We supply coffee booths that serve drinks with nobody behind the counter. We need a six-axis robot arm with a cup gripper, to move cups between grinder, espresso machine and serving hatch.

1. Volume: 1,500 arms a year. Factory cost aim: €7,000, without the control cabinet.
2. Payload 7 kg at the tool face, gripper included. The wrist centre reaches 905 mm from the pedestal's axis, and also works as near as 300 mm.
3. Moments to hold: 16.2 N·m about the fourth and fifth axes, 6.86 N·m about the sixth.
4. Speed: at least 220°/s on the first three axes and 330°/s on the others. Repeatability ±0.1 mm.
5. At least 300° of turn about the pedestal. The connected gripper turns at least 300° each way.
6. Cups are tapered paper, 65 to 75 mm across where held, with walls leaning 7°. Whatever touches them is food grade.
7. The pedestal has four M10 threads on a 160 mm square and two 6 mm pins 184 mm apart. The fixed base, with its connectors, stays within 250 x 330 mm.
8. Complete mass at most 60 kg, and it must be possible to hoist the arm.
9. Tool face to ISO 9409-1-31.5-4-M5.
10. Our cabinet supplies 200 V servo power, 24 V and 5 V. The booth has air at 0.39 MPa. All lines enter at the base. If power fails, the arm must hold its load.
11. Indoors, IP40, white and easy to wipe. No lines may hang outside between pedestal and forearm, where they would catch on the counter.
12. Wearing parts are changed on site without cutting or soldering a wire.
13. We build small automatic machines. Tooling must pay for itself within two years' output, and assembly is done with hand tools and a bench press.

## Design

**What full reach asks of each joint**

The arm is heaviest to hold when stretched level. The tool face is then 955 mm from the shoulder joint J2: 445 upper arm, 430 forearm and 80 to the flange. The payload alone asks 7 × 9.81 × 0.955 = 66 N·m there. With the links I estimate 165 N·m. At the elbow J3 the payload asks 7 × 9.81 × 0.51 = 35 N·m, and about 65 with the links. The brief gives the wrist loads. J1 is upright and lifts no weight, so its torque only accelerates the arm.

**The main choices**

| Choice | Taken | Alternative | Why it loses |
|---|---|---|---|
| Gearing | strain wave units with crossed roller bearings | planetary | 3 arcminutes of play is 0.8 mm at 905 mm reach |
| Shoulder and elbow | fork with a second bearing | arm hung on one side | J1's 395 N·m peak would all tilt one gear's bearing; over more than 0.1 m it becomes a pair of forces under 4 kN |
| J6 motor | in the forearm, with a mitre pair in the wrist | behind the J6 gear | the J5 gear leaves 15.5 mm beside the J6 axis and the motor needs 20, so it would stand further out; every 10 mm adds 0.7 N·m at J5, which has 2.8 to spare |
| Links | cored castings | milled from solid | the base alone needs a 34 kg block, which the cost aim rules out |

**Folding to 300 mm**

The elbow housing, 109 wide, folds into a 112 slot in the upper arm. The slot falls away in front to admit the forearm. With J3 at +63° the wrist centre is 224.5 mm from J2. J2 stands 30 ahead of the pedestal's axis, so at J2's height the inner limit is 254.5 mm.

**Six drives**

The rating is the lesser of the gear's own and motor torque × ratio × 0.75. J4 also loses 0.36 N·m to the seals at its gear's input. Seal losses at the other joints are left out, and are to be tested.

| Joint | Motor | Total ratio | Load, N·m | Rated, N·m | °/s |
|---|---|---|---|---|---|
| J1 | 750 W | 100 | none held | 153 | 285 |
| J2 | 750 W | 100 | 165 | 178 | 252 |
| J3 | 400 W | 100 | 65 | 82 | 303 |
| J4 | 150 W | 100 | 16.2 | 22 | 378 |
| J5 | 100 W | 80 | 16.2 | 19 | 378 |
| J6 | 100 W | 50 | 6.86 | 7 | 606 |

J1, J3 and J4 have hollow gears driven by belts; the harness runs through those of J1 and J4. The J1 motor stands upright behind the axis, partly in the connector box. The J2 motor lies in line with its gear, across the hub. Every motor has a brake. At J2 it holds 3.8 × 100 = 380 N·m before gear losses, against 165.

The waist of the upper arm is lightly stressed. It is about 82 × 99 with 6 mm walls, and J2's 433 N·m peak bends it at about 8 MPa. Stiffness and casting set its walls. The fork above it, with its windows and bolted cheek, is to be tested.

**Getting the lines past the joints**

The harness runs inside as loose cores, 18 mm across at the base. It twists through sleeves at J1 and J4 and through a hollow drum at J3. At J2 the motor fills the centre, so the strands lie side by side as a band that winds on a nylon spool. At J4, 370 mm of harness takes 270° each way, or 730° per metre. A sheathed cable would not bear that; loose cores should, but they wear, and their life at this twist is to be tested.

From the forearm one hose loops outside to the gripper. It ends at a rotary feed-through, so J6 turns ±360° without moving it.

**End stops**

At J1 a lug meets a urethane ring on a soft steel pin, 16 mm thick. In a crash the pin bends at about 10 kN, and is replaced. Whether the lug and the pin's boss stand that load has to be worked out. J2, J3 and J5 meet urethane stops. I estimate that those of J3 and J5 absorb a loaded link at about a third of full speed, so the controller must brake first. What J2's bumpers absorb is to be tested. J4 has no stop, so only the controller keeps the harness from being overwound there. A stop that leaves its 540° free has yet to be designed.

**Holding a paper cup**

An air chuck with 30 mm of travel per jaw carries two V fingers. Open, their tips leave 86 mm; closed, they hold 58 mm. Each jaw pushes with 33 N. The pads are wedges that follow the 7° wall. A piloted check valve plugs into both ports of the chuck, and a button on it vents the jaws by hand.

**Pieces at 1,500 a year**

Gravity dies suit this volume. They accept the sand cores that hollow links need, which pressure die casting does not.

| Pieces | Material and process | What it asks of the shape |
|---|---|---|
| Base, shoulder, upper arm, two bolted cheeks, elbow, forearm, wrist | A356, gravity die cast, milled, painted | walls 4.5 to 9, 1.5° draft, 1.5 stock on machined faces |
| Eight covers | ABS, injection moulded | 2.5 walls, 4.5 on the elbow's rear cover; sunk screw wells |
| Cable sleeves; spool | acetal; PA6, injection moulded | tapered sleeves |
| J2 flange, drums, cross shaft, stop pin | C45, turned | journals of drums and shaft ground |
| Gear pulleys, cartridge | 7075, turned and milled | seats round one axis |
| Tool flange | stainless 303, turned | standard face |
| Motor plates | S235, laser cut; 6061 at J4 for heat | slots with 4 mm of travel |
| Connector panel | S235, laser cut | 4 thick, tapped |
| Lids, throat plate, outlet plate, hose bracket | DC01, laser cut, two of them bent | 2 thick |
| Gripper adapter, fingers | 6061, turned; milled | simple outlines |
| Finger pads; J5 stop pads | EPDM; urethane, pressed | flat backs to part the mould |
| Battery board | FR4 | on spacers |

Motors, gears, belts, bearings, valves, chuck, feed-through and connectors are bought.

**Building it, and opening it again**

The base gets its stop pin, gear, motor and panel first, then the shoulder. The upper arm is fitted with both its drives on the bench and goes in from the side. The right cheek closes the fork. Elbow, forearm and wrist follow, then covers and gripper. The pin that sets each link's angle on its gear is pressed in on the bench, so that force does not pass through the gear. The pins of the two cheeks are driven in later, on the arm, with the casting backed up.

The harness parts at plugs behind the panel and in the upper arm. The J1 and J4 belts pass over a free end. An M8 thread on the elbow takes an eye bolt for hoisting.

**Check against the brief**

1. Cost: not costed; quotes have to be summed against the €7,000 before release. Castings, laser-cut plates and repeated motor sizes serve it.
2. Reach: met. At J2's height the wrist centre works from 254.5 to 905 mm. Payload: not shown, as it rests on my estimate of the links. Their masses and the seal losses at J2 and J3 have to be worked out before release. At full reach J2 uses 93 % of its rating with the load at the tool face. With the load's centre 156 mm beyond it, where 7 kg makes the 16.2 N·m at the wrist, J2 uses 99 % and J3 92 %.
3. Moments: met by calculation at J4, 22 N·m against 16.2, and at J6, which has only 2 % to spare. Not shown at J5: it has 15 % before seal losses and the wrist's own weight, which take some of them and have to be worked out.
4. Speed: met, 252°/s at the slowest large joint and 378°/s at the wrist. Repeatability: to be tested.
5. Turning: met, 340° about the pedestal and 360° each way at the gripper.
6. Cups: met for size, 58 to 86 mm. The pads are EPDM, and a food-grade compound must still be specified for them. Crushing of thin cups is to be tested.
7. Pedestal: met, with screw holes on a 160 mm square and pin holes 184 mm apart. The base is 216 x 290 mm with connectors.
8. Mass: met, 52.2 kg (51 arm, 1.2 gripper and feed-through). Hoisting: met, as an M8 eye bolt to DIN 580 carries 140 kg.
9. Tool face: met, four M5 and a 5 mm pin on a 31.5 mm circle, with a 40 mm pilot.
10. Supply: met, with 200 V motors, 24 V brakes and valves, 5 V encoders and a chuck that works at 0.39 MPa. Holding: met at the joints, where every brake exceeds its load: 380 N·m at J2, and 160, 55, 30 and 19 at J3 to J6. The gripper's double-solenoid valve stays where it is, so the jaws hold while there is air. If the air fails too, they could drop a hot drink, so the check valve on the chuck shuts its air in; how long that holds is to be tested.
11. Lines: met; only the gripper's lines hang outside, from the forearm on. White: met on castings and covers; the gripper, the tool flange, the rim of the J6 gear, the J1 stop, the screws and the connectors are not. May these keep their colours? Easy to wipe: met on the smooth skins and the hose, missed at the sunk screw wells. The wells need flush white plugs, shaped to the cover where a well runs out through its edge. Their shapes have to be worked out, and whether they stay in is to be tested. The hose has a smooth sleeve, as a spiral wrap would keep dirt in its grooves. The sleeve closes along its length, as the sensor lead's plug is too wide to be drawn through. Whether it bends easily enough is to be tested. IP40: to be tested. Cover seams are 0.6 mm, but the gap under the turntable is 2.3 mm, and only the sealed J1 gear stops a wire there.
12. Wearing parts: met for the belts above the base and for the harness from the plug in the upper arm on, through plugs and crimped contacts; missed for the J1 belt and for the lower length of the harness, which starts in the base and runs through J1 and J2. These are reached through its foot, so the arm is hoisted off its pedestal for them. Nobody may reach in while it hangs, so it needs a cradle to lie in. Lying down, J1 carries weight too, and its brake holds only through the belt, so the cradle must hold both base and arm. It has to be worked out. The brakes of J3 to J6 also hold only through belts, so before one of these comes off, the arm is parked with its gripper empty where nothing can fall. For J3 the upper arm stands upright with J3 at +63°. The J3 stop, 1° further on, then takes the forearm's weight, at most 65 × cos 63° = 30 N·m. For J4 to J6 the forearm lies level, with J4 at 0 and J5 at +90°, so that the wrist hangs straight down. The gripper's sensor lead ends in a gland at the feed-through; whether it can be changed there without soldering is to be tested.
13. Tooling payback: not costed; each tool has to be set against its saving over 3,000 arms. Hand assembly: met, with screws, plugs, glue and press fits.

Weak spots that stay open:
- The harness is a wearing part. When to change it must be set from its life test.
- The hose stays clear only with the forearm rolled over and J5 positive. Bent the other way, the wrist pushes it aside, and so does the upper arm near full fold. Can your cup moves keep to this? If not, the hose needs another path.
- The 2 mm plate behind the J5 stops spans an opening. Whether it dishes at J5's 56 N·m peak has to be calculated and tested; if it does, it must be thicker.

The model that follows doesn't have a J4 stop, the plugs of point 11 or the cradle of point 12. The arm can't be released without them: the stop protects the harness, the cradle protects people, and the plugs make the arm as easy to wipe as the brief asks.

design.py (build123d, millimetres) builds the pieces and their assembly, and ends with product, the parts list, where each made piece names the folder of its shop programs. Its other words: bodies: what moves as one, the first standing still; joins: how the copies of a body hold; joints: a tree, each at 0 in the pose drawn; stops: copies that meet at the end of a range; couples: gears, screws, belts and cables; cables: drawn only; order: each copy with the way it comes from, and how far; show: about six seconds of the product at work; stands: false if it is held, hung or bolted down; mounted: what a wall, door or bench holds; yearly: how many are made in a year; spec: the ratings, loads, sizes and flows of such a product; drives: what moves each axis; tools: tool points with their payload. Part 1 of 5:

FILE: design.py
"""Six-axis barista arm, 7 kg payload, 905 mm reach, with an air chuck for cups.

Each link is drawn in its own frame: x forward, y to the robot's left, z up, with the origin on the joint that
carries it (forearm and wrist: at the wrist centre).
"""

import math
from bisect import bisect
from collections import defaultdict
from functools import cache
from itertools import accumulate
from typing import NamedTuple

from build123d import *


# ================================================================ axes
J2_X, J2_Z = 30, 395
UPPER_ARM = 445
J4_OFFSET = 20
FOREARM = 430
FLANGE_X = 80
SPLIT_X = 200  # from J3 to the gap where the forearm rolls
# Angles count from the upper arm upright and the forearm level.
POSE = {"J1": 0, "J2": -5, "J3": 29, "J4": -100, "J5": 118, "J6": -105}
# J3 goes 153 forward from the stretched arm, and 120 back, where the elbow housing nears the crotch of the fork.
RANGE = {"J1": (-170, 170), "J2": (-100, 135), "J3": (-210, 63), "J4": (-270, 270), "J5": (-120, 120), "J6": (-360, 360)}

# ================================================================ allowances
STOCK = 1.5  # on the faces of a casting that are machined
CORED = 4  # a cored hole is this much under its bore
PRINT = 18  # a core runs this far into the die
DRAFT = math.tan(math.radians(1.5))
COVER_WALL = 2.5
SEAM = 0.6  # gap between a cover and a face that stays as cast
LEAD_IN = 0.5  # chamfer on bores, spigots and shaft ends
EYE_CHAMFER = 1  # on the eyes of J1 and J4, for the fillets of their cable sleeves
SLIP = 0.02  # a spigot is this much under its bore
TIGHT, SNUG, LIGHT = 0.03, 0.02, 0.01  # interference of a press fit; in the bores of the J2 and J5 bearings; round the small bearings
FLOAT = 0.5  # end play of the second bearing of a joint, whose gear locates it
PILOT = 2.5  # depth of the recess that centres a link on a gear's output
PITCH = {3: 0.5, 4: 0.7, 5: 0.8, 6: 1, 8: 1.25}
CLEAR = {3: 3.4, 4: 4.5, 5: 5.5, 6: 6.6, 8: 9}
COARSE = {3: 3.6}  # ISO 273 coarse, for the shrinkage of the upper arm's long covers
HEAD = {3: 5.5, 4: 7, 5: 8.5, 6: 10, 8: 13}  # ISO 4762
KEY = {3: 2.5, 4: 3, 5: 4, 6: 5, 8: 6}
FINE = {12: (1, 18, 6), 16: (1, 24, 8)}  # ISO 4035 panel nuts: pitch, across flats, height
BUTTON = {3: (5.7, 1.65), 4: (7.6, 2.2)}  # ISO 7380
WASHER, END_WASHER = (10, 5.3, 1), (25, 5.3, 1.5)  # ISO 7089; on the end of the J2 motor's shaft
TOOTHED_WASHER = (8, 4.3, 0.5)  # DIN 6798
DIAMOND = (0.7, 30)  # the flanks of a diamond pin meet so many diameters from its axis, each at this angle; its lands are a quarter of it wide
X, Y, Z = Vector(1, 0, 0), Vector(0, 1, 0), Vector(0, 0, 1)
LEFT, RIGHT = 1, -1


# ================================================================ kinds of feature and of bought unit
class Holes(NamedTuple):
    """Like holes that enter the metal at points, against way. A counterbore (diameter, height) stands on each point."""
    points: list
    way: Vector
    d: float
    depth: float
    kind: str = "drill"  # or "tap", "ream"
    through: bool = False
    counterbore: tuple = ()


class Bore(NamedTuple):
    """A machined round pocket whose mouth lies at a point and looks along way; a seat is H7 and has a lead-in."""
    at: Vector
    way: Vector
    d: float
    depth: float
    seat: bool = True
    start: float = 0  # diameter that is open already


class Gear(NamedTuple):
    """A strain wave unit with its crossed roller bearing. The flange stands on z = 0 and the output looks up."""
    flange: tuple  # diameter, thickness
    bolts: tuple  # circle, count, thread
    body: tuple  # diameter, depth below the flange
    race: float  # diameter of the bearing above the flange
    output: tuple  # diameter, height of its face
    taps: tuple  # in the output: circle, count, thread
    shaft: tuple  # input: diameter, bore, height of its lower end
    pin: tuple  # the hole for a diamond pin in the output, on its -x side: circle, diameter, depth
    hub: tuple = ()  # on a hollow input: diameter, circle, thread
    stub: float = 0  # on a solid input: length of its keyed end, up to the shoulder
    first: float = None  # angle of the first bolt, if the bolts don't straddle the x axis

    @property
    def well(self):
        """Height of the floor under the output."""
        return self.output[1] - 3 * self.taps[2] - 4

    @property
    def key(self):
        """Height of the middle of the key in a solid input."""
        return self.shaft[2] + self.stub - 0.5 - WRIST_KEY[1] / 2

    def bolt_ring(self, centre, way):
        return ring(centre, way, *self.bolts[:2], self.first)

    def pin_hole(self, centre, way, wall):
        """The reamed hole for its diamond pin, through the wall of the link that it drives."""
        return Holes(ring(centre, way, self.pin[0], 1, 180), way, self.pin[1], wall, "ream", True)


class Motor(NamedTuple):
    """An AC servo motor. Its face lies on z = 0 and its shaft points up."""
    frame: float
    flange: float
    pilot: tuple  # diameter, height
    bolts: tuple  # circle, count, thread
    lengths: tuple  # stator, brake, encoder
    shaft: tuple  # diameter, length, key width
    plug: str  # its power plug
    hand: int = LEFT  # the side of its power socket


class Notch(NamedTuple):
    """A slot in the rim of a face that looks along way. It runs out from a point, and takes the blade of a zeroing gauge."""
    at: Vector
    way: Vector
    out: Vector


class Belt(NamedTuple):
    """A round-tooth belt drive."""
    pitch: float
    width: float
    driven: int
    driver: int
    teeth: int
    play: float = 1  # on each side, between the flanges of the motor's pulley

    def radius(self, count):
        return count * self.pitch / (2 * math.pi)

    @property
    def span(self):
        """Distance between the two shafts."""
        step, span = self.radius(self.driven) - self.radius(self.driver), self.teeth * self.pitch / 2
        for _ in range(20):
            a = math.asin(step / span)
            span = ((self.teeth - (self.driven + self.driver) / 2) * self.pitch / 2 - step * a) / math.cos(a)
        return span


class Tooth(NamedTuple):
    """The HTD form of one pitch."""
    sunk: float  # the pitch line above the pulley's tips
    back: float  # thickness of the belt behind its teeth
    groove: tuple  # in the pulley: depth, radius at its root, radius at the tips
    tooth: tuple  # on the belt: the same


class Clip(NamedTuple):
    """A rubber-lined P-clip: the hole of its screw, the way from there to its loop, its bore, and how far it stands above the hole."""
    tap: Holes
    toward: Vector
    bore: int
    lift: float = 0


class Tab(NamedTuple):
    """A strip that is bent up square from the -y edge of a sheet. It has a hole for a P-clip, so high above the sheet's underside."""
    x: float
    y: float
    wide: float
    hole: float
    lean: float = 0  # toward -x

    def middle(self, height):
        return self.x - (height - SHEET - BEND) * math.tan(math.radians(self.lean))


def frame(origin, way, x=None):
    """A place whose z axis points along way."""
    return Location(Plane(origin, x_dir=x or (Y if abs(way.X) > 0.9 else X), z_dir=way))


def ring(centre, way, circle, count, start=None):
    """Points on a bolt circle; they straddle the x axis unless start says otherwise."""
    first = 180 / count if start is None else start
    return [(frame(centre, way) * Rot(0, 0, first + k * 360 / count) * Pos(circle / 2, 0, 0)).position for k in range(count)]


def at_y(y, places):
    return [Vector(x, y, z) for x, z in places]


def at_x(x, places):
    return [Vector(x, y, z) for y, z in places]


def at_z(z, places):
    return [Vector(x, y, z) for x, y in places]


def corners(u, v, du, dv):
    return [(u + a * du, v + b * dv) for a, b in ((1, 1), (-1, 1), (-1, -1), (1, -1))]


# ================================================================ drives
J1_GEAR = Gear((147, 11), (132, 12, 5), (115, 32.5), 115, (97, 25), (72, 12, 5), (44, 36, -39.5), (72, 6, 8.5), (54, 45, 4))
J2_GEAR = Gear((138, 12), (125, 12, 6), (100, 5), 112, (80, 40), (62, 12, 6), (36, 19, -21), (68, 6, 8.5))
J3_GEAR = Gear((115, 9), (102, 12, 4), (90, 27.5), 90, (76, 21), (57, 12, 4), (35, 29, -33.5), (57, 5, 6.5), (42, 35.5, 3))
J4_GEAR = Gear((95, 8), (84, 12, 3), (74, 25.5), 74, (62, 19), (46, 8, 4), (26, 21, -31.5), (46, 4, 4.5), (34, 27.5, 3))
J5_GEAR = Gear((79, 8), (71, 8, 4), (63, 0), 63, (42, 37), (27, 6, 5), (10, 0, -12), (30, 4, 4.5), stub=11, first=0)
# Flange, bolt circle and pilot are those of the size 14 unit; its output is drilled to order, for screws inside the tool flange's bore.
J6_GEAR = Gear((73, 7), (65, 8, 4), (56, 19), 56, (40, 13), (14, 6, 3), (10, 0, -48), (30, 4, 4.5), stub=13.5)
J2_HUB_END, J2_HUB_WELL = 10.5, 26  # top of the J2 gear's input hub; the well above it, for the end screw's washer
END_PLUG = (30, 1.5, 12, 17, 7)  # DIN 906, in the J2 gear's output, over the end screw: thread, pitch, length, socket, its depth
GEAR_RATIO = {"J1": 80, "J2": 100, "J3": 80, "J4": 50, "J5": 80, "J6": 50}  # size 32 takes 4800 rpm at most
UNIT_GAP = 0.2  # between the parts of a bought unit
MOTOR_750 = Motor(80, 8, (70, 3), (90, 4, 5), (62, 34, 32), (19, 35, 6), "Large power plug", RIGHT)
MOTOR_400 = Motor(60, 6.5, (50, 3), (70, 4, 4), (58, 30, 24), (14, 30, 5), "Large power plug")
MOTOR_150 = Motor(40, 7, (30, 2.5), (46, 2, 4), (60, 27, 21), (8, 24, 2), "Large power plug")
MOTOR_100 = Motor(40, 6, (30, 2.5), (46, 2, 4), (48, 27, 21), (8, 24, 2), "Power plug")
SHAFT_COLLAR = (3, 1)  # a motor's shaft is this much thicker up to its shoulder, which stands this far above the pilot
SHAFT_TAP = Holes([Z * MOTOR_750.shaft[1]], Z, 5, 12, "tap")
J1_BELT, J3_BELT = Belt(5, 12, 40, 32, 66), Belt(5, 9, 30, 24, 100)
J4_BELT, J5_BELT, J6_BELT = Belt(3, 9, 40, 20, 54, 0.5), Belt(3, 9, 24, 24, 115), Belt(3, 9, 24, 24, 85)
# HTD 5M and 3M, with the lean of their flanks. The 3M groove is 0.2 wider than the standard's, for a 2 mm cutter
TOOTH, FLANK = {5: Tooth(0.57, 1.7, (2.16, 1.56, 0.48), (2.06, 1.49, 0.43)), 3: Tooth(0.38, 1.2, (1.28, 1.02, 0.26), (1.22, 0.87, 0.26))}, 7
# thickness, length of the teeth, and width of the neck behind them, into which their grooves run out
GEAR_PULLEY = {"J1": (J1_GEAR, J1_BELT, 14.5, 13.5, 0), "J3": (J3_GEAR, J3_BELT, 11.5, 10.5, 0), "J4": (J4_GEAR, J4_BELT, 14.5, 10, 2.5)}
NECK_DEPTH = 1.5  # below the tips of the teeth
KEY_HEIGHT, KEY_PLAY = {6: 2.5, 5: 2, 2: 0.8}, 0.2  # DIN 6885 keys, by width: above the shaft; over them in a hub
WRIST_SHAFT, WRIST_KEY = 8, (2, 10)  # the ends of the wrist's shafts; their keys: width, length
# Body and nose of each plug: oblong for power and round for signals, so that none goes into another's socket.
PLUGS = {"Large power plug": ((14, 10), (12, 8)), "Power plug": ((10, 8), (8.5, 6.5)), "Encoder plug": ((10,), (8,)), "Signal plug": ((9,), (7,)),
         "Valve plug": ((8,), (6,))}
# The harness comes apart behind the connector panel and in the upper arm. Body, nose and length of each of those two plugs:
BREAKS = {"Harness plug": ((24, 50), (20, 46), 12), "Arm plug": ((40, 26), (36, 22), 22)}
PLUG_LONG, NOSE_LONG, SOCKET_HIGH, SOCKET_WALL = 6, 5, 7, 1.5
BEARING = {"6822": (110, 140, 16), "6812": (60, 78, 10), "6810": (50, 65, 7), "688": (8, 16, 5)}
MITRE_TEETH, MITRE_FACE, MITRE_HUB, MITRE_BACK = 20, 4.3, 16, 21  # module 1; back face from the apex
SHIM = (10, 8.1, 0.5)  # behind each mitre gear, to set the mesh
SLOT_PLAY = 4  # a motor plate slides this far to tighten its belt
MOTOR_PLATE_T, SMALL_PLATE_T = 6, 4  # under the motors of J1, J3 and J4, and under those of the wrist
# Each P-clip's bore is about 1 under its bundle, so its screw squeezes the rubber onto the strands.
# By bore: from its loop to its screw, length of the rubber on the lower leg, angle of the rubber round the loop
P_CLIP = {17: (16.5, 7, 296), 15: (15.5, 6.5, 293), 14: (15, 6.5, 292), 13: (14.5, 6, 290)}
CLIP_BAND, CLIP_LINER = (12, 0.8, 5.3), (14.4, 1.5)  # width, thickness, hole
CLIP_GAP, CLIP_BEND = 0.2, 1.5  # between its legs; inside the upper one
CLIP_SPACER = (10, 5.3, 20)
CLIP_LIFT = CLIP_SPACER[2] + WASHER[2]  # the spacer stands on a washer
LOCK_NUT = (8, 6.2)  # ISO 7040 M5: across flats, height
TERMINAL = (8, 1.6, 4.2, 14)  # earth terminal: palm, its thickness, barrel, from the screw to the barrel's end

# ================================================================ base
BASE_WALL = 9
BASE_TOP, BASE_LOW_R, BASE_TOP_R, NECK_R = 197.5, 98, 108, 75
FOOT, FOOT_T, FOOT_CORNER, FOOT_HOLES, FOOT_PINS = 200, 18, 20, 160, 184
FOOT_SEAT = (86, 109, 80, 17)  # round flats under the mounting screws: x and y of the middle, diameter, height
BOX_X, BOX_HALF, BOX_TOP = -160, 65, 188
J1_SEAT = 220
J1_MOTOR_Z = 147
J1_MOTOR_X = -J1_BELT.span
J1_PLATE = (84, 102)  # length, width
HATCH = (-140, 60, 55)  # opening in the foot: x from, x to, half width
HATCH_LAP, HATCH_DEPTH, SHEET = (12, 6), 5, 2
BEND, TAB_END = 2, 6.5  # inner radius of a bend in sheet; a tab ends this far beyond its hole
PANEL, PANEL_T = (120, 172, 96), 4  # width, height, height of its middle
WINDOW = (94, 148)
# The J1 stop is a soft steel pin without a head, in a urethane ring. The lug meets the ring 28 above the foot of the pin's thin part,
# which bends there at 273 N m, so with 10 kN. It takes up the loaded arm's 172 J in 36 degrees, still under the lug, and is replaced.
STOP_X, STOP_Z, STOP_D, STOP_H, STOP_STRETCH = -132, 190, 24, 36, 0.4  # place; the ring, which is stretched onto the pin
STOP_PIN, STOP_SHANK, STOP_FIT = 16, (24, 28), 0.04  # the thin part; diameter and depth in the base; interference
STOP_COLLAR, STOP_FOOT = (27, 1.5), 6  # a cone runs from the collar to the thin part, which begins this high
STOP_BOSS, STOP_RIB = 40, (14, 24)  # the rib that ties the boss to both walls: width, depth below the top of the box
SOCKET_AT, SOCKET_SIZE, SOCKET_CUT, SOCKET_HOLES = (-25, 74), (36, 96), (28, 74), (26, 86)  # motor and encoder connector
HARNESS_AT = 11  # the harness plug's middle, above that of the connector
SIGNAL_AT, AIR_AT, EARTH_AT = (-25, 148), {4: (6, 157), 6: (32, 157)}, (22, 28)  # the air couplings, by tube
BOARD_AT, BOARD_SIZE, BOARD_HOLES, BOARD_T, STANDOFF = (22, 72), (44, 70), (36, 62), 1.6, 5
BATTERY_AT, CELL, BATTERY_HOLES = (22, 126), (17, 33.5), 32
HOLDER, HOLDER_FLANGE, HOLDER_CAP = (22, 18, 13), (40, 26, 3), (26, 10)  # barrel, its bore, its height outside; flange; cap
BRACKET_Z = 102  # two brackets on the wall, for the harness and the earth

J1_BORE = Bore(Z * J1_SEAT, Z, J1_GEAR.body[0], J1_SEAT - BASE_TOP + BASE_WALL + 3, start=J1_GEAR.body[0] - CORED)
J1_GEAR_TAPS = Holes(J1_GEAR.bolt_ring(J1_BORE.at, Z), Z, 5, 11, "tap")
STOP_BORE = Bore(Vector(STOP_X, 0, STOP_Z), Z, *STOP_SHANK, start=STOP_SHANK[0] - CORED)
J1_PLATE_TAPS = Holes(at_z(J1_MOTOR_Z + MOTOR_PLATE_T, corners(J1_MOTOR_X, 0, 28, 45.5)), -Z, 4, 10, "tap", True, (10, STOCK))
HATCH_TAPS = Holes(at_z(HATCH_DEPTH, corners((HATCH[0] + HATCH[1]) / 2, 0, (HATCH[1] - HATCH[0] + HATCH_LAP[0]) / 2, 30)), -Z, 4, 10, "tap", True)
PANEL_TAPS = Holes(at_x(BOX_X, [(y, PANEL[2] + z) for y in (-53.5, 53.5) for z in (-72, 0, 72)]), -X, 4, 9, "tap", True)
BASE_CLIP = Clip(Holes([Vector(24, -35.5, BRACKET_Z)], -Z, 5, 9, "tap", True, (12, STOCK)), -Y, 17)
BASE_EARTH = Holes([Vector(-12, 44, BRACKET_Z)], -Z, 4, 9, "tap", True, (12, STOCK))
FOOT_BOLTS = Holes(at_z(0, corners(0, 0, FOOT_HOLES / 2, FOOT_HOLES / 2)), -Z, 12, FOOT_T + 1, through=True)  # for M10
FOOT_DOWELS = Holes(at_z(0, [(0, FOOT_PINS / 2), (0, -FOOT_PINS / 2)]), -Z, 6, 8, "ream")

# ================================================================ shoulder
# An outline is a belt round circles (x, z, radius), anticlockwise; a negative radius is a hollow bend.
SHOULDER_WALL = 6
TABLE_R, TABLE_LOW, TABLE_RIM, TABLE_TOP, TABLE_EDGE = 108, 200.5, 285, 291, 28  # the skirt ends 2.3 above the base
CHEEK_IN, CHEEK_SEAM, DECK = 42.5, 96, 256
CHEEK = [(J2_X, J2_Z, 84), (-36, 226, 20), (34, 226, 20)]
CHEEK_TAPER = [(CHEEK_IN - STOCK, 0), (60, 1.8), (79, 5), (CHEEK_SEAM + STOCK, 9.8)]  # y, inset of the outline
CHEEK_COVER = [(CHEEK_SEAM - 3, 75.5, -36, 34, 11.5), (118, 67, -12, 8, 11.5)]  # y, radius about J2, x of the two lower corners, their radius
CHEEK_CROWN, CHEEK_EDGE = [(103, 200), (116, 365, 700), (116, 500)], 6  # the cover's face (y, z); its edge radius
CHEEK_SCREWS = {LEFT: [(-30, 421), (84, 357), (6, 266)], RIGHT: [(70, 447), (-35, 299), (64, 297)]}
LUG = (144, 15, 4)  # J1 stop lug: reach, half width at its root and at its tip
LUG_LOW, LUG_TOP, LUG_KNEE = 224, 252, 122  # beyond the knee its top falls away, under the lowered arm
BUMPER, BUMPER_X, BUMPER_Z = (20, 8, 10), 72, 286  # J2 stops on the turntable: diameter, height, stud; their places
J1_FACE = J1_SEAT + J1_GEAR.output[1]
LID_Z, LID_SIZE, LID_OPENING = 292, (116, 83), (84, 79)
J2_FACE = 86  # y of the J2 gear's output
J2_CENTRE = Vector(J2_X, 0, J2_Z)
J2_BEARING_Y = -43.5
CABLE_PORT = (-25, 32, DECK + 3, 283)  # between turntable and right cheek

J1_PILOT = Bore(Z * (J1_FACE - PILOT), -Z, J1_GEAR.output[0], PILOT, start=36 - CORED)
J1_EYE = Bore(Z * J1_FACE, -Z, 36, DECK + STOCK - J1_FACE, False, J1_PILOT.start)
J1_SPOT = Bore(Z * (DECK + STOCK), Z, J1_GEAR.taps[0] + 10, STOCK, False, J1_EYE.d)
J1_OUTPUT_HOLES = Holes(ring(Z * J1_FACE, Z, *J1_GEAR.taps[:2]), -Z, CLEAR[5], DECK + STOCK - J1_FACE, through=True)
J1_PIN = J1_GEAR.pin_hole(Z * J1_FACE, -Z, DECK + STOCK - J1_FACE)
J1_SLEEVE_TAPS = Holes(ring(Z * DECK, Z, 46, 2, 0), Z, 3, 6, "tap")
LID_TAPS = Holes(at_z(LID_Z, [(-50, 0), (50, 0)]), Z, 4, 10, "tap", True)
BUMPER_TAPS = Holes(at_z(BUMPER_Z, [(-BUMPER_X, 0), (BUMPER_X, 0)]), Z, 6, 12, "tap", False, (BUMPER[0] + 5, 4))
J2_PILOT = Bore(J2_CENTRE + Y * (J2_FACE - PILOT), -Y, J2_GEAR.output[0], PILOT, start=44)
J2_OUTPUT_HOLES = Holes(ring(J2_CENTRE + Y * CHEEK_SEAM, Y, *J2_GEAR.taps[:2]), Y, CLEAR[6], CHEEK_SEAM - J2_FACE + STOCK + PILOT, through=True)
J2_PIN = J2_GEAR.pin_hole(J2_CENTRE + Y * J2_FACE, -Y, CHEEK_SEAM + STOCK - J2_FACE)
CHEEK_TAPS = {hand: Holes(at_y(hand * CHEEK_SEAM, places), Y * hand, 4, 10, "tap", True) for hand, places in CHEEK_SCREWS.items()}
CHEEK_BOLT_AT, CHEEK_DOWEL_AT, CHEEK_FLANGE = [(x, z) for x in (-34, 43) for z in (270.5, 281)], [(-62, 271), (66, 271)], 8
CHEEK_BOLT_TAPS = Holes(at_y(-CHEEK_IN, CHEEK_BOLT_AT), -Y, 5, 10, "tap", True)
CHEEK_BOLT_HOLES = Holes(at_y(-CHEEK_IN - CHEEK_FLANGE, CHEEK_BOLT_AT), -Y, CLEAR[5], CHEEK_FLANGE, through=True, counterbore=(10, STOCK))
# A dowel carries the right cheek's shear, 4 kN at J1's peak, and a diamond pin keeps the cheek from turning about it.
# Each casting has their holes reamed in the set-up that bores its J2 seat.
CHEEK_DOWELS = {hand: Holes(at_y(-CHEEK_IN, CHEEK_DOWEL_AT), -Y * hand, 8, 10.5, "ream") for hand in (LEFT, RIGHT)}
# The bearing's outer ring slides in its seat, where an O-ring keeps it from creeping, warm or cold.
J2_BEARING_BORE = Bore(J2_CENTRE - Y * CHEEK_IN, Y, BEARING["6822"][1] + LIGHT, BEARING["6822"][2] + FLOAT - J2_BEARING_Y - CHEEK_IN,
                       start=BEARING["6822"][1] - 8)
CREEP_RING, CREEP_RING_Y = 139, J2_BEARING_Y - BEARING["6822"][2] / 2
CHEEK_CLIP = Clip(Holes([Vector(36, -56.5, 293)], -Y, 5, 9, "tap", False, (12, STOCK)), X.rotate(Axis.Y, 45), 17)
CHEEK_EARTH = Holes([Vector(-30, -54, 314)], -Y, 4, 7, "tap", False, (12, STOCK))
CHEEK_BRACKET_TAP = Holes([Vector(-26, 64, 451)], Z, 4, 8, "tap", True, (10, 12))  # for a hose bracket; a screw closes it

# ================================================================ upper arm
ARM_WALL = 6
HUB_R, HUB_HALF, HUB_FACE, FORK_R, FORK_OUT = 82, 41, 156, 70, 116
ARM = [(0, 0, HUB_R), (188, 170, -166), (0, UPPER_ARM, FORK_R)]
ARM_TAPER = [(0, 0), (30, 0.8), (60, 2), (85, 4), (105, 7.5), (122, 13)]
KNEE, ARM_EDGE, ARM_SEAM, ARM_COVER_LOW = 257, 10, 97, 189  # the waist flares at 45 degrees up to the knee
SLOPE_SEAM, SHELF_TOP = 11.5, 229  # the cover's depth across the robot where it slopes; the shelf under it
SLOT_HALF, SLOT_CORNER, FORK_FLOOR = 56, 22, 62
SLOT = [(-150, 313), (9, 307, 24), (70, 228), (150, 228), (150, 600), (-150, 600)]  # it falls away in front, for the folded forearm
ARM_JOINT, ARM_JOINT_LOW = -31, 176  # the right cheek is screwed on here
ARM_SCREWS = [(0, 504), (-59, 452), (59, 448), (-61, 385), (45, 385), (-62.5, 322), (33, 322)]
ARM_WIDE_SCREW = {LEFT: ARM_SCREWS[4], RIGHT: ARM_SCREWS[3]}  # one screw of each cover lies in a wider recess
# x, z, y of the boss; the first stands low enough that the J3 motor goes in past it
ARM_SLOPE_SCREWS = [(-20, 221, 69), (-60, 199, 48), (10, 199, 48)]
J3_CENTRE = Z * UPPER_ARM
J3_SEAT, J3_BEARING_Y = 44.5, -56.5
J3_MOTOR_ANGLE = 8.5  # behind the arm's axis
J3_MOTOR_AT = J3_CENTRE + (-Z).rotate(Axis.Y, J3_MOTOR_ANGLE) * J3_BELT.span
J3_PLATE_AT = [(-49, 304), (-6, 304), (13, 258)]
J2_DRUM = (134, 7, 104, 123, 114)  # flange diameter and thickness, bore, bolt circle, shoulder
J3_DRUM = (87, 7, 52, 76, 63)
J2_SEAT = J2_FACE - J2_GEAR.output[1]
J2_MOTOR_Y, J2_SPIGOT, J3_MOTOR_Y = 21, 112, FORK_FLOOR + 1
# A spool on the J2 drum stands round the motor without touching it. The harness lies on it as a flat band, and is tied to it.
# Angles about J2 count from +x toward +z, and heights on the spool from the drum's lip outward.
SPOOL, SPOOL_WALL, SPOOL_FOOT = [(45.9, 0), (45.5, 35), (42, 47), (41.8, 65)], 1.5, 2.5  # its outside: radius, height
SPOOL_RIM, SPOOL_FLAT = J2_DRUM[2] / 2 - 0.2, 1  # radius of its foot; the flat on it that keeps the gate's vestige off the drum
SPOOL_WINDOWS, SPOOL_NOTCH = [(191, 199), (204, 294)], (232, 296)  # in its cone, for the tie and the motor's plugs; in its foot
J2_LIP, LIP_NOTCH = 89, (240, 290, 10)  # bore of the drum's lip; the way for the strands through it: from, to, width
TIE_ANGLE, BAND_Y = sum(SPOOL_WINDOWS[0]) / 2, -60.5  # the band's inner edge
TIE, TIE_HEAD = (4.8, 1.3), (7.5, 5, 7.5)  # width, thickness
TIE_LOOP = [(49.5, 22, 2.3), (48.4, 37.5, 3.5), (44, 63, 2.1), (40.5, 64.7, 0.5), (40.6, 47.2, 0.5), (45.2, 34.6, -2)]  # radius, height, bend
ARM_SOCKET_AT, ARM_SOCKET, ARM_SOCKET_EARS = Vector(-24, -79, 330), 28, (48, 7, 3)  # its face, its length; across its screws, their place, thickness

# The two seats in the hub are cut in one set-up. Flange and drum are transition fits in them, which their screws draw home.
HUB_BORE = Bore(Y * HUB_HALF, Y, J2_SPIGOT, 13, start=J2_SPIGOT - CORED)
J2_GEAR_TAPS = Holes(J2_GEAR.bolt_ring(HUB_BORE.at, Y), Y, 6, HUB_BORE.depth, "tap", True)
J2_DRUM_BORE = Bore(-Y * HUB_HALF, -Y, J2_DRUM[0], J2_DRUM[1], start=J2_DRUM[2])
J2_DRUM_TAPS = Holes(ring(Y * (J2_DRUM[1] - HUB_HALF), Y, J2_DRUM[3], 6), -Y, 4, 9, "tap", True)
J3_BORE = Bore(J3_CENTRE + Y * J3_SEAT, -Y, J3_GEAR.body[0], FORK_FLOOR - J3_SEAT, start=J3_GEAR.body[0] - CORED)
J3_GEAR_TAPS = Holes(J3_GEAR.bolt_ring(J3_BORE.at, Y), -Y, 4, 9, "tap")
J3_PLATE_TAPS = Holes(at_y(J3_MOTOR_Y, J3_PLATE_AT), Y, 4, 8, "tap", True, (12, STOCK))
ARM_TAPS = {hand: [Holes(at_y(hand * ARM_SEAM, ARM_SCREWS), Y * hand, 3, 7, "tap"),
                   *(Holes(at_y(hand * y, [(x, z)]), Y * hand, 3, 8, "tap", False, (12, 8)) for x, z, y in ARM_SLOPE_SCREWS)]
            for hand in (LEFT, RIGHT)}
ARM_BOLT_AT, ARM_DOWEL_AT, ARM_FLANGE = [(-60, 222), (11, 222), (15, 270), (-56.5, 302.5)], [(-24, 190), (13, 284)], 8
SHELF_NOTCH = 12  # cast into the sloping shelf over each lower bolt, so that the spot-facer starts on the flat flange
ARM_BOLT_TAPS = Holes(at_y(ARM_JOINT, ARM_BOLT_AT), -Y, 5, 10, "tap", True)
ARM_BOLT_HOLES = Holes(at_y(ARM_JOINT - ARM_FLANGE, ARM_BOLT_AT), -Y, CLEAR[5], ARM_FLANGE, through=True, counterbore=(10, 40))
ARM_DOWELS = {hand: Holes(at_y(ARM_JOINT, ARM_DOWEL_AT), -Y * hand, 5, 6.5, "ream") for hand in (LEFT, RIGHT)}
ARM_CLIP = Clip(Holes([Vector(-9, -70, 378)], -Y, 5, 9, "tap", False, (12, STOCK)), -X, 14)
ARM_SOCKET_TAPS = Holes([ARM_SOCKET_AT + Vector(s * ARM_SOCKET_EARS[0] / 2, BREAKS["Arm plug"][0][1] / 2, -ARM_SOCKET_EARS[1]) for s in (1, -1)],
                        -Y, 3, 6, "tap", False, (10, STOCK))
J3_BEARING_BORE = Bore(J3_CENTRE - Y * (SLOT_HALF - 0.5), Y, BEARING["6812"][1] - TIGHT, BEARING["6812"][2] - J3_BEARING_Y - SLOT_HALF + 0.5,
                       start=BEARING["6812"][1] - 7)

# ================================================================ elbow housing
# Rows of a lofted link: x, right and left half width, z from, z to, fullness (2 is an ellipse).
ELBOW_WALL, ELBOW_R, ELBOW_HALF = 5, 70, 54.5
ELBOW = [(0, ELBOW_HALF, ELBOW_HALF, -ELBOW_R, ELBOW_R, 9), (20, ELBOW_HALF, ELBOW_HALF, -68, 72, 8.5), (40, ELBOW_HALF, ELBOW_HALF, -60, 73, 8),
         (60, ELBOW_HALF, ELBOW_HALF, -49, 73, 7), (85, ELBOW_HALF, ELBOW_HALF, -43, 73, 6), (125, ELBOW_HALF, ELBOW_HALF, -41, 73, 4.5),
         (165, 54, 54, -37, 73, 2.7), (SPLIT_X + 6, 53, 53, -33, 73, 2)]
J3_FACE = J3_SEAT - J3_GEAR.output[1]
J3_WALL, J3_RECESS = 7, 119
J4_CENTRE = Z * J4_OFFSET
ROLL_GAP = 1
J4_SEAT = SPLIT_X + ROLL_GAP + PILOT - J4_GEAR.output[1]
J4_MOTOR_X, J4_MOTOR_ANGLE = 128, 28  # the motor lies below and to the right of the axis
J4_MOTOR_AT = J4_CENTRE + X * J4_MOTOR_X + (-Z).rotate(Axis.X, -J4_MOTOR_ANGLE) * J4_BELT.span
J4_PLATE_AT, J4_BOSS = [(-30, 18), (8, -16)], 10
# The J4 motor's aluminium plate lies with heat paste on two milled pads, whose ribs lead its heat into the walls. Outlines in y and z
J4_PADS = [[(-34, 18, 3.7), (-34, -12, 3.7)], [(7.5, -10, 4.7), (-3, -26, 4.7), (7.5, -26, 4.7)]]
J4_RIBS = [[(-34, 18, 4), (-54, 18, 9), (-54, -8, 8), (-34, -12, 4)], [(7.5, -10, 5), (-3, -26, 5), (42, -22, 9)]]
J4_RIB = 6
BACK_R, BACK_HALF, BACK_HIGH = 66, 43, 47  # rear cover: seat radius, half width, half height
BACK_OPENING, BACK_BOSS_X = (-38.5, 14.5, -33.5, 30), -48
BACK_SCREWS = corners(0, 0, 17, 40)
LAMP_PAD = (62, 14, 56, 76)  # x, length, width, top
BELT_HATCH = (110, 172, -43, 22)  # in the underside, over the J4 belt and the corner of its motor: x and y from and to
BELT_HATCH_SCREWS = [(118, 14, -35), (164, -28, -27)]
# The J3 stop is a urethane ring on a steel sleeve, screwed to a boss on the right flank. It meets the front or the back of the right tine
# about 1 degree beyond each end of the range, and 2 before the castings would meet
J3_STOP_AT, J3_STOP_BOSS = Vector(113, -ELBOW_HALF - 1, 21), 24
J3_STOP_D, J3_STOP_SLEEVE, J3_STOP_WASHER = 32, (16, 8.4, 20), (24, 8.4, 2)  # the ring; diameter, bore, length; ISO 7093

J3_PILOT = Bore(Y * (J3_FACE + PILOT), Y, J3_GEAR.output[0], PILOT, start=16)
J3_OUTPUT_HOLES = Holes(ring(Y * J3_FACE, Y, *J3_GEAR.taps[:2]), Y, CLEAR[4], J3_WALL + STOCK, through=True)
J3_PIN = J3_GEAR.pin_hole(Y * J3_FACE, Y, J3_WALL + STOCK)
J3_DRUM_BORE = Bore(-Y * ELBOW_HALF, -Y, J3_DRUM[0], J3_DRUM[1] + 0.5, start=72 - CORED)
J3_DRUM_Y = J3_DRUM_BORE.depth - ELBOW_HALF
J3_SPOT = Bore(Y * (J3_FACE - J3_WALL - STOCK), -Y, 65, STOCK, False, J3_PILOT.start)
J3_DRUM_TAPS = Holes(ring(Y * J3_DRUM_Y, Y, J3_DRUM[3], 6), -Y, 4, 8, "tap", True)
J4_RECESS = Bore(J4_CENTRE + X * SPLIT_X, X, J4_GEAR.flange[0] + 1, SPLIT_X - J4_SEAT, False, J4_GEAR.body[0] - CORED)
J4_BORE = Bore(J4_CENTRE + X * J4_SEAT, X, J4_GEAR.body[0], 9, start=J4_GEAR.body[0] - CORED)
J4_GEAR_TAPS = Holes(J4_GEAR.bolt_ring(J4_BORE.at, X), X, 3, 9, "tap", True)
J4_PLATE_TAPS = Holes(at_x(J4_MOTOR_X + MOTOR_PLATE_T, J4_PLATE_AT), -X, 4, 9, "tap", True)
ELBOW_CLIP = Clip(Holes([Vector(-5, J3_FACE - J3_WALL, -18)], -Y, 5, J3_WALL, "tap", True), -Z.rotate(Axis.Y, 15), 13, CLIP_LIFT)
J3_STOP_TAP = Holes([J3_STOP_AT], -Y, 8, 15, "tap", True, (J3_STOP_BOSS + 1, STOCK))
BACK_TAPS = Holes(at_x(BACK_BOSS_X, BACK_SCREWS), -X, 3, 6, "tap", True, (10, 12))
BELT_HATCH_TAPS = [Holes([Vector(p)], -Z, 3, 6, "tap", True, (10, 8)) for p in BELT_HATCH_SCREWS]
# For an M8 eye bolt, which stands over the centre of mass at J2 = -4 and J3 = 4; a set screw closes it
LIFT_TAP = Holes([Vector(LAMP_PAD[0], 0, LAMP_PAD[3] - 1)], Z, 8, 16, "tap", True, (22, 2))
BRACKET_TAPS = Holes(at_y(ELBOW_HALF - 4, [(101, 13), (160, 21), (68, 30), (45, 52)]), Y, 4, 6, "tap", True, (10, 4))  # for hose brackets; set screws close them

# ================================================================ forearm
FORE_WALL, TINE_R = 4.5, 47
NECK_X = SPLIT_X + ROLL_GAP - FOREARM
FORE = [(NECK_X - 6, 53, 53, -53, 53, 2), (-215, 53, 57, -53, 53, 2.2), (-195, 53, 66, -53, 53, 2.8), (-175, 54, 72, -52, 52, 3.6),
        (-158, 61, 74.5, -51, 51, 4.6), (-142, 73, 75, -50, 50, 5.8), (-122, 78, 75, -50, 50, 7), (-60, 78, 75, -49, 49, 7),
        (0, 78, 75, -TINE_R, TINE_R, 7)]
FORE_SEAM = {LEFT: (54, -192), RIGHT: (58, -150)}  # y of the seam, x where the cover begins
TINE_IN, TINE_FACE, J5_SEAT = 41.2, 47, 50
THROAT_X = -66  # it leaves the J6 gear's flange room for the travel of the J5 stops
THROAT = [(THROAT_X, 37), (-104, 56)]  # the end of the fork, scooped for the wrist
THROAT_D, THROAT_PLATE = 62, (80, 66)
# The J5 stops are two urethane pads of 90 Shore A, pegged and glued to the throat plate. The wrist's nose meets one at this angle
J5_STOP = RANGE["J5"][1] + 0.7
J5_PAD_AT, J5_PAD, J5_PEGS = Vector(THROAT_X + SHEET, 0, 23.5), (36, 11), (5, 20)  # its back; width, height; diameter, spacing
FORE_SCREWS = {LEFT: [(-23, 41), (-60, 41.5), (-114, 42), (-170, 39)], RIGHT: [(14, 38.5), (-37, 41), (-88, 42), (-138, 41)]}  # and the same below
J5_MOTOR_X, J6_MOTOR_X = -J5_BELT.span, -J6_BELT.span
WRIST_PLATE, WRIST_PLATE_SCREWS = (42, 70), (11, 29.5)
MOTOR_WINDOW = (-161, -69, 22.5)
PLUG_NOTCH = (-108, -72, 34)  # in the left wall, for fingers at the J6 motor's plugs: x from and to, top
OUTLET_AT, OUTLET_Y, OUTLET_SIZE, OUTLET_OPENING, OUTLET_HOLES = (-188, -6), -55, (58, 64), (46, 50), (50, 56)
OUTLET_RIB = 3  # metal behind the front edge of the outlet plate
OUTLET_SOCKET, OUTLET_DIRECT, VALVE_AT = (-199.5, 7), (-177, 7), (-186, -18)
VALVE_PORTS = [(x, z) for x in (8, 0, -8) for z in (4, -4)]
VALVE, VALVE_SHIFT, VALVE_FLANGE = (30, 24, 70), 5, (40, 8)  # the block, which stands this far ahead of the middle of its flange
VALVE_WINDOW, VALVE_HOLES = (24, 16), 33
PORT_HIGH, HAND_PORTS = 6, VALVE_PORTS[:2]  # the first valve works the gripper
MOUNT_AT = Vector(-114, 8, 49)

J4_PILOT = Bore(X * NECK_X, -X, J4_GEAR.output[0], PILOT, start=16)
J4_FLANGE_X = NECK_X + PILOT + 8
J4_EYE = Bore(X * (NECK_X + PILOT), -X, 20.5, 8 + STOCK, False, 16)
J4_SPOT = Bore(X * (J4_FLANGE_X + STOCK), X, 54.5, STOCK, False, 16)
J4_OUTPUT_HOLES = Holes(ring(J4_EYE.at, X, *J4_GEAR.taps[:2]), -X, CLEAR[4], 8 + STOCK, through=True)
J4_PIN = J4_GEAR.pin_hole(J4_EYE.at, -X, 8 + STOCK)
J4_SLEEVE_TAPS = Holes(ring(X * J4_FLANGE_X, X, 30, 2, 0), X, 3, 8, "tap", True)
THROAT_TAPS = Holes(at_x(THROAT_X, corners(0, 0, 30, 27)), X, 3, 5, "tap", True)
J5_SPOT = Bore(Y * (FORE_SEAM[LEFT][0] + STOCK), Y, J5_GEAR.flange[0] + 1, FORE_SEAM[LEFT][0] + STOCK - J5_SEAT, False, J5_GEAR.race - CORED)
J5_BORE = Bore(Y * J5_SEAT, Y, J5_GEAR.race, J5_SEAT - TINE_IN, start=J5_GEAR.race - CORED)
J5_GEAR_TAPS = Holes(J5_GEAR.bolt_ring(J5_BORE.at, Y), Y, 4, J5_SEAT - TINE_IN, "tap", True)
J5_BEARING_BORE = Bore(-Y * (TINE_FACE + STOCK), -Y, BEARING["6810"][1] + LIGHT, TINE_FACE + STOCK - TINE_IN, start=BEARING["6810"][1] - CORED)
WRIST_PLATE_TAPS = {hand: Holes(at_y(hand * TINE_FACE, corners(x, 0, *WRIST_PLATE_SCREWS)), Y * hand, 3, TINE_FACE - TINE_IN, "tap", True)
                    for hand, x in ((LEFT, J5_MOTOR_X), (RIGHT, J6_MOTOR_X))}
FORE_TAPS = {hand: Holes(at_y(hand * FORE_SEAM[hand][0], [(x, z * s) for x, z in FORE_SCREWS[hand] for s in (1, -1)]), Y * hand, 3, 6, "tap")
             for hand in (LEFT, RIGHT)}
OUTLET_TAPS = Holes(at_y(OUTLET_Y, corners(*OUTLET_AT, OUTLET_HOLES[0] / 2, OUTLET_HOLES[1] / 2)), -Y, 3, 6, "tap")
MOUNT_TAP = Holes([MOUNT_AT], Z, 4, 6, "tap", True, (20, 3))
FORE_CLIP = Clip(Holes([Vector(-204, 29.5, -14.5)], -Y, 5, 9, "tap", False, (12, STOCK)), Z, 13, CLIP_LIFT)
# The tab holds the hose above the outlets. It is low enough to roll past the upper arm with the elbow folded
OUTLET_TAB = Tab(-172, OUTLET_AT[1] - OUTLET_SIZE[1] / 2, 14, 44, 15)
OUTLET_CLIP = Clip(Holes([Vector(OUTLET_TAB.middle(OUTLET_TAB.hole), OUTLET_Y - OUTLET_TAB.hole, OUTLET_TAB.y - BEND)], Z, 5, SHEET),
                   X.rotate(Axis.Z, -OUTLET_TAB.lean), 15)

# ================================================================ wrist
WRIST_WALL, WRIST_R, WRIST_HALF, NOSE_X = 5, 49, 40, 56
WRIST = [(0, 41.5, 41.5, -WRIST_R, WRIST_R, 6), (18, 41.5, 41.5, -48, 48, 4.8), (38, 39.5, 39.5, -43, 43, 3),
         (NOSE_X + 5, 36.3, 36.3, -35.5, 35.5, 2)]
J5_BACK = J5_SEAT + J5_GEAR.flange[1]
J5_FACE = J5_BACK - J5_GEAR.output[1]
J5_WALL, J5_RECESS = 5.5, 66
CARTRIDGE = (36, 42.5, 49, 14)  # body diameter, bolt circle, y of its outer end, bore of the lip there
CROSS_COLLAR, CROSS_END, CROSS_SEAT = 10, 8, MITRE_BACK + SHIM[2]  # the cross shaft: its collar, its inner end, its inner bearing
WRIST_PULLEY = J6_BELT.width + 2
BELT_Y = {"J5": J5_BACK - J5_GEAR.shaft[2] - WRIST_PULLEY / 2, "J6": 61}
# The tool flange is ISO 9409-1-31.5-4-M5.
FLANGE_D, FLANGE_PILOT, FLANGE_BORE, FLANGE_STEP, FLANGE_CIRCLE = 51, 40, 20, 5, 31.5
J6_FACE = NOSE_X + J6_GEAR.output[1]

J5_PILOT = Bore(Y * (J5_FACE + PILOT), Y, J5_GEAR.output[0], PILOT, start=12)
J5_OUTPUT_HOLES = Holes(ring(Y * J5_FACE, Y, *J5_GEAR.taps[:2]), Y, CLEAR[5], J5_WALL + STOCK, through=True)
J5_PIN = J5_GEAR.pin_hole(Y * J5_FACE, Y, J5_WALL + STOCK)
CARTRIDGE_BORE = Bore(-Y * WRIST_HALF, -Y, CARTRIDGE[0], WRIST_HALF - MITRE_BACK, start=CARTRIDGE[0] - CORED)
# The mitre pair runs in a closed chamber of 42 cm3, half filled with 20 g of NLGI 0 gear grease; the faces of the cartridge and of both gears
# close it, with flange sealant, and the contact seals of the cross shaft's bearings keep the grease from the J6 belt.
# It is refilled through one port until grease comes out of the other; set screws close both
CHAMBER = Bore(-Y * MITRE_BACK, -Y, CARTRIDGE[0] - 0.2, MITRE_BACK + J5_FACE - J5_WALL, False, J5_PILOT.start)
CHAMBER_NECK, CHAMBER_END = 26, 31  # its bore toward the J6 gear; the hollow round it ends here
GREASE_TAPS = Holes(at_z(45, [(-8, 0), (26, 0)]), Z, 6, 8, "tap", False, (10, 4))
GREASE_WAYS = Holes(GREASE_TAPS.points, Z, GREASE_TAPS.d - PITCH[6], 34, through=True)
CARTRIDGE_TAPS = Holes(ring(CARTRIDGE_BORE.at, Y, CARTRIDGE[1], 4), -Y, 3, 8, "tap")
CARTRIDGE_BOSS = (54, 0.5)  # only the bearing's inner ring touches the housing
J6_BORE = Bore(X * NOSE_X, X, J6_GEAR.body[0], J6_GEAR.body[1] + 0.5, start=J6_GEAR.body[0] - CORED)
J6_GEAR_TAPS = Holes(J6_GEAR.bolt_ring(J6_BORE.at, X), X, 4, 8.5, "tap")

# ================================================================ zero marks
# With a joint at 0, a gauge pin goes through a reamed hole in one link into the next; those of J2, J3 and J5 lie under covers.
# At J4 a blade drops into two notches, and at J6 a gauge on the tool flange reaches into one in the wrist's nose.
ZERO_Z, ZERO_R, NOTCH = 211, {"J2": 75.5, "J3": 54, "J5": 38.5}, (3, 4)  # height at J1; radii; width and depth of a notch
J3_ZERO = Z.rotate(Axis.Y, 45) * ZERO_R["J3"]
ZERO_HOLES = {"base": Holes([Vector(0, NECK_R, ZERO_Z)], Y, 6, 7, "ream"),
              "skirt": Holes([Vector(0, TABLE_R, ZERO_Z)], Y, 6, SHOULDER_WALL + 0.5, "ream", True),
              "cheek": Holes([J2_CENTRE + Vector(0, CHEEK_IN, -ZERO_R["J2"])], -Y, 4, SHOULDER_WALL, "ream", True),
              "hub": Holes([Vector(0, HUB_HALF, -ZERO_R["J2"])], Y, 4, 6, "ream"),
              "arm tine": Holes([J3_CENTRE + J3_ZERO - Y * SLOT_HALF], Y, 5, ARM_WALL, "ream", True),
              "elbow": Holes([J3_ZERO - Y * ELBOW_HALF], -Y, 5, ELBOW_WALL + 2, "ream", True),
              "forearm tine": Holes([Vector(-ZERO_R["J5"], -TINE_FACE - STOCK, 0)], -Y, 4, TINE_FACE + STOCK - TINE_IN, "ream", True),
              "wrist": Holes([Vector(-ZERO_R["J5"], CARTRIDGE_BOSS[1] - WRIST_HALF, 0)], -Y, 4, 5, "ream")}
NOTCHES = {"elbow": Notch(J4_CENTRE + Vector(SPLIT_X, 0, -52.5), X, -Z), "forearm": Notch(Vector(NECK_X, 0, -52.5), -X, -Z),
           "wrist": Notch(Vector(NOSE_X, 0, -35), X, -Z)}

# ================================================================ gripper
# A rotary feed-through takes air and signals across J6; both its ends are ISO 9409-1-31.5-4-M5. Its ring is held by a bracket on the wrist,
# under the clip that holds the hose. Its heights count from the tool flange.
FEED_LONG, FEED_CORE, FEED_RING, FEED_HEAD = 50, 50, (72, 2), (62, 36)  # core: length, diameter; ring, and the core's head: diameter, where it begins
FEED_PORT, FEED_INLET = (8, 8), 238  # a push-in port: diameter, length; the angle of those in the ring
HOSE_TAB = Tab(0, -FEED_RING[0] / 2, 16, 46)
HOSE_FOOT = (17, -25, J6_GEAR.race / 2 + 0.3)  # half width, inner edge, radius of the hollow in that edge
HOSE_SEAT = NOSE_X + J6_GEAR.flange[1]
HOSE_SCREWS = sorted(J6_GEAR_TAPS.points, key=Y.dot)[:2]
WRIST_CLIP = Clip(Holes([Vector(HOSE_SEAT + HOSE_TAB.hole, HOSE_TAB.y - BEND, 0)], -Y, 5, 8.5, "tap"), -X.rotate(Axis.Y, 10), 15, SHEET)
ADAPTER_D, ADAPTER_T, ADAPTER_LIP = 62, 14, 3
CHUCK_SCREWS = corners(0, 0, 13, 22.5)
CHUCK, CHUCK_SLOT = (122, 30, 34, 6), (10, 8)  # width, thickness, height, thickness of its foot; the jaws' slots
CHECK_VALVE = (22, 14, 24)  # width, thickness, length; it keeps the jaws closed if the air fails

JAW, JAW_X, JAW_STROKE, JAW_HOLES = (16, 20, 8), 39, 30, 10  # size, place when open, travel of each
# Two V fingers take cups of 58 to 86 from the side. Their flanks are steeper than the pads' friction, so they draw a cup to the middle.
V_ANGLE, V_OPEN, V_FLANK = 40, 67.5, 38  # from the cup's axis to the open V's corner; length of a flank
CUP_R, CUP_Z, CUP_CONE = 36, 52, 7
GRIP_STROKE = V_OPEN - CUP_R / math.cos(math.radians(V_ANGLE))
FINGER_T, FINGER_W, FINGER_SEAT, FINGER_BEND = JAW[1], 7, 5, 14
PAD_T, PAD_LONG = 3, 19

# ================================================================ covers
CHEEK_WELL, COVER_WELL = (7.6, 11, 3), (6.2, 9.4, 2.5)  # round a screw's head: bore, boss, floor
WELL_DRAFT, WIDE_WELL = math.tan(math.radians(1)), 12

# ================================================================ turned pieces, each along its own z
J2_FLANGE_BORE, ORING_CORD, ORING_SEAT = MOTOR_750.pilot[0], 1.5, (2, 1.15)  # width and depth of the seat
J2_FLANGE_T, J2_FLANGE_LOW = J2_SEAT - HUB_HALF, J2_MOTOR_Y - HUB_HALF
J2_FLANGE_HOLES = Holes(J2_GEAR.bolt_ring(Z * J2_FLANGE_T, Z), Z, CLEAR[6], J2_FLANGE_T, through=True)
J2_MOTOR_TAPS = Holes(ring(Z * J2_FLANGE_LOW, Z, *MOTOR_750.bolts[:2]), -Z, 5, 11, "tap")
DRUMS = {"J2": (J2_DRUM, BEARING["6822"], -J2_BEARING_Y - HUB_HALF), "J3": (J3_DRUM, BEARING["6812"], -J3_BEARING_Y + J3_DRUM_Y - J3_DRUM[1])}
DRUM_SEAT, COLLAR_WALL = 2.8, 4  # metal under a drum's screws; round a gear's hub
SPOOL_TAPS = Holes(ring(Z * J2_DRUM[1], Z, 98, 3, 90), Z, 3, J2_DRUM[1], "tap", True)
SLEEVES = {"J1": (35, 2.2, DECK - 158, 54, 46), "J4": (20.3, 1.2, 76, 37, 30)}  # tube, wall, length, flange, bolt circle
SLEEVE_FLANGE, SLEEVE_DRAFT = 2.5, math.tan(math.radians(0.6))
SLEEVE_ROOT = {"J1": 1.2, "J4": 0.7}  # the fillet under the flange; the bore's mouth is rounded by one wall more
FLANGE_T, FLANGE_WEB = FLANGE_X - J6_FACE, 3
FLANGE_TAPS = Holes(ring(Z * FLANGE_T, Z, FLANGE_CIRCLE, 4), Z, 5, 6.5, "tap")
FLANGE_PIN = Holes([Vector(FLANGE_CIRCLE / 2, 0, FLANGE_T)], Z, 5, 5, "ream")
FLANGE_HOLES = Holes(ring(Z * FLANGE_WEB, Z, *J6_GEAR.taps[:2]), Z, CLEAR[3], FLANGE_WEB, through=True)
FLANGE_DOWEL = Holes([X * -J6_GEAR.pin[0] / 2], -Z, *J6_GEAR.pin[1:], "ream")  # it clocks the flange on the gear, and carries torque
ADAPTER_HOLES = Holes(ring(Z * 5, Z, FLANGE_CIRCLE, 4), Z, CLEAR[5], 5, through=True, counterbore=(10, ADAPTER_T - 5))
ADAPTER_PIN = Holes([Vector(FLANGE_CIRCLE / 2, 0, ADAPTER_T)], Z, 5, ADAPTER_T, "ream", True)
ADAPTER_TAPS = Holes(at_z(ADAPTER_T, CHUCK_SCREWS), Z, 4, 8, "tap")
CARTRIDGE_HOLES = Holes(ring(Z * CARTRIDGE[2], Z, CARTRIDGE[1], 4), Z, CLEAR[3], CARTRIDGE[2] - WRIST_HALF, through=True)
CROSS_TIP = BELT_Y["J6"] + WRIST_PULLEY / 2 + 1
CROSS_KEYS = [MITRE_BACK - 0.5 - WRIST_KEY[1] / 2, BELT_Y["J6"]]  # middles of the keys under the mitre gear and the pulley
FINGER_HOLES = Holes([Vector(FINGER_SEAT, 0, FINGER_T / 2 + s * JAW_HOLES / 2) for s in (1, -1)], X, CLEAR[3], FINGER_SEAT, through=True,
                     counterbore=(7, 14))

# ================================================================ threads in plates
J1_MOTOR_TAPS = Holes(ring(Z * MOTOR_PLATE_T, Z, *MOTOR_750.bolts[:2]), Z, 5, MOTOR_PLATE_T, "tap", True)
J3_MOTOR_TAPS = Holes(ring(Z * MOTOR_PLATE_T, Z, *MOTOR_400.bolts[:2]), Z, 4, MOTOR_PLATE_T, "tap", True)
J4_MOTOR_TAPS = Holes(ring(Z * MOTOR_PLATE_T, Z, *MOTOR_150.bolts[:2], 135), Z, 4, MOTOR_PLATE_T, "tap", True)
SMALL_MOTOR_TAPS = Holes(ring(Z * SMALL_PLATE_T, Z, *MOTOR_100.bolts[:2], 135), Z, 4, SMALL_PLATE_T, "tap", True)
SOCKET_TAPS = Holes(at_z(PANEL_T, corners(*SOCKET_AT, SOCKET_HOLES[0] / 2, SOCKET_HOLES[1] / 2)), Z, 3, PANEL_T, "tap", True)
BOARD_TAPS = Holes(at_z(PANEL_T, corners(*BOARD_AT, BOARD_HOLES[0] / 2, BOARD_HOLES[1] / 2)), Z, 3, PANEL_T, "tap", True)
BATTERY_TAPS = Holes(at_z(PANEL_T, [(BATTERY_AT[0] + s * BATTERY_HOLES / 2, BATTERY_AT[1]) for s in (1, -1)]), Z, 3, PANEL_T, "tap", True)
VALVE_TAPS = Holes([X * s * VALVE_HOLES / 2 for s in (1, -1)], Z, 3, 5, "tap")
PANEL_EARTH = Holes(at_z(PANEL_T, [EARTH_AT]), Z, 4, PANEL_T, "tap", True)


# ================================================================ drawing aids
def side(y):
    """The x-z sketch plane at y."""
    return Plane.XZ.offset(-y)


def belt_line(circles, inset=0.0):
    """The closed line that runs round the circles, moved inward by inset."""
    circles = [(Vector(x, y), r - inset) for x, y, r in circles]
    runs = []
    for (a, ra), (b, rb) in zip(circles, circles[1:] + circles[:1]):
        out = (b - a).normalized().rotate(Axis.Z, -math.degrees(math.acos((ra - rb) / (b - a).length)))
        runs.append((a + out * ra, b + out * rb))
    edges = []
    for (p, q), (following, _) in zip(runs, runs[1:] + runs[:1]):
        edges += [Edge.make_line(p, q), Edge.make_tangent_arc(q, (q - p).normalized(), following)]
    return Wire(edges)


def box_outline(x0, x1, z0, z1, r):
    return [(x1 - r, z1 - r, r), (x0 + r, z1 - r, r), (x0 + r, z0 + r, r), (x1 - r, z0 + r, r)]


def tapered(circles, taper, inset=0.0, hand=LEFT):
    """An outline lofted across the robot through stations (y, inset), to the left or the right."""
    return Solid.make_loft([side(hand * y) * belt_line(circles, step + inset) for y, step in taper], len(taper) == 2)


def drafted(circles, half):
    """An outline from y = -half to half, which grows by the draft toward the parting in the middle."""
    return Solid.make_loft([side(y) * belt_line(circles, (abs(y) - half) * DRAFT) for y in (-half, 0, half)], True)


def rounded_polygon(points):
    """A face through corners (u, v) or (u, v, radius)."""
    with BuildSketch() as sketch:
        Polygon(*[c[:2] for c in points], align=None)
        for c in points:
            if len(c) > 2:
                fillet(sketch.vertices().sort_by_distance((c[0], c[1], 0))[0], c[2])
    return sketch.face()


def prism(plane, points, low, high):
    """A rounded polygon on a plane, drawn out from low to high along its normal."""
    return Solid.extrude(plane.offset(low) * rounded_polygon(points), plane.z_dir * (high - low))


def oblong(u0, u1, v0, v1, r):
    return [(u1, v1, r), (u0, v1, r), (u0, v0, r), (u1, v0, r)]


def block(x0, x1, y0, y1, z0, z1):
    return Solid.make_box(abs(x1 - x0), abs(y1 - y0), abs(z1 - z0), Plane((min(x0, x1), min(y0, y1), min(z0, z1))))


def rod(at, way, d, low, high, taper=0.0):
    """A round bar along way from low to high, measured from at; with a taper it is d across at high and grows toward low."""
    plane = Plane(Vector(at) + way * low, x_dir=Y if abs(way.X) > 0.9 else X, z_dir=way)
    return Solid.make_cone(d / 2 + taper * (high - low), d / 2, high - low, plane) if taper else Solid.make_cylinder(d / 2, high - low, plane)


def turned(profile, place=Location()):
    """A profile (radius, z) or (radius, z, fillet) revolved about z."""
    return place * Solid.revolve(Plane.XZ * rounded_polygon(profile), 360, Axis.Z)


def section(profile):
    """A profile (radius, z) or (radius, z, chamfer) as a face in the x-z plane."""
    return Plane.XZ * Face(Wire.make_polygon(chamfered(profile)))
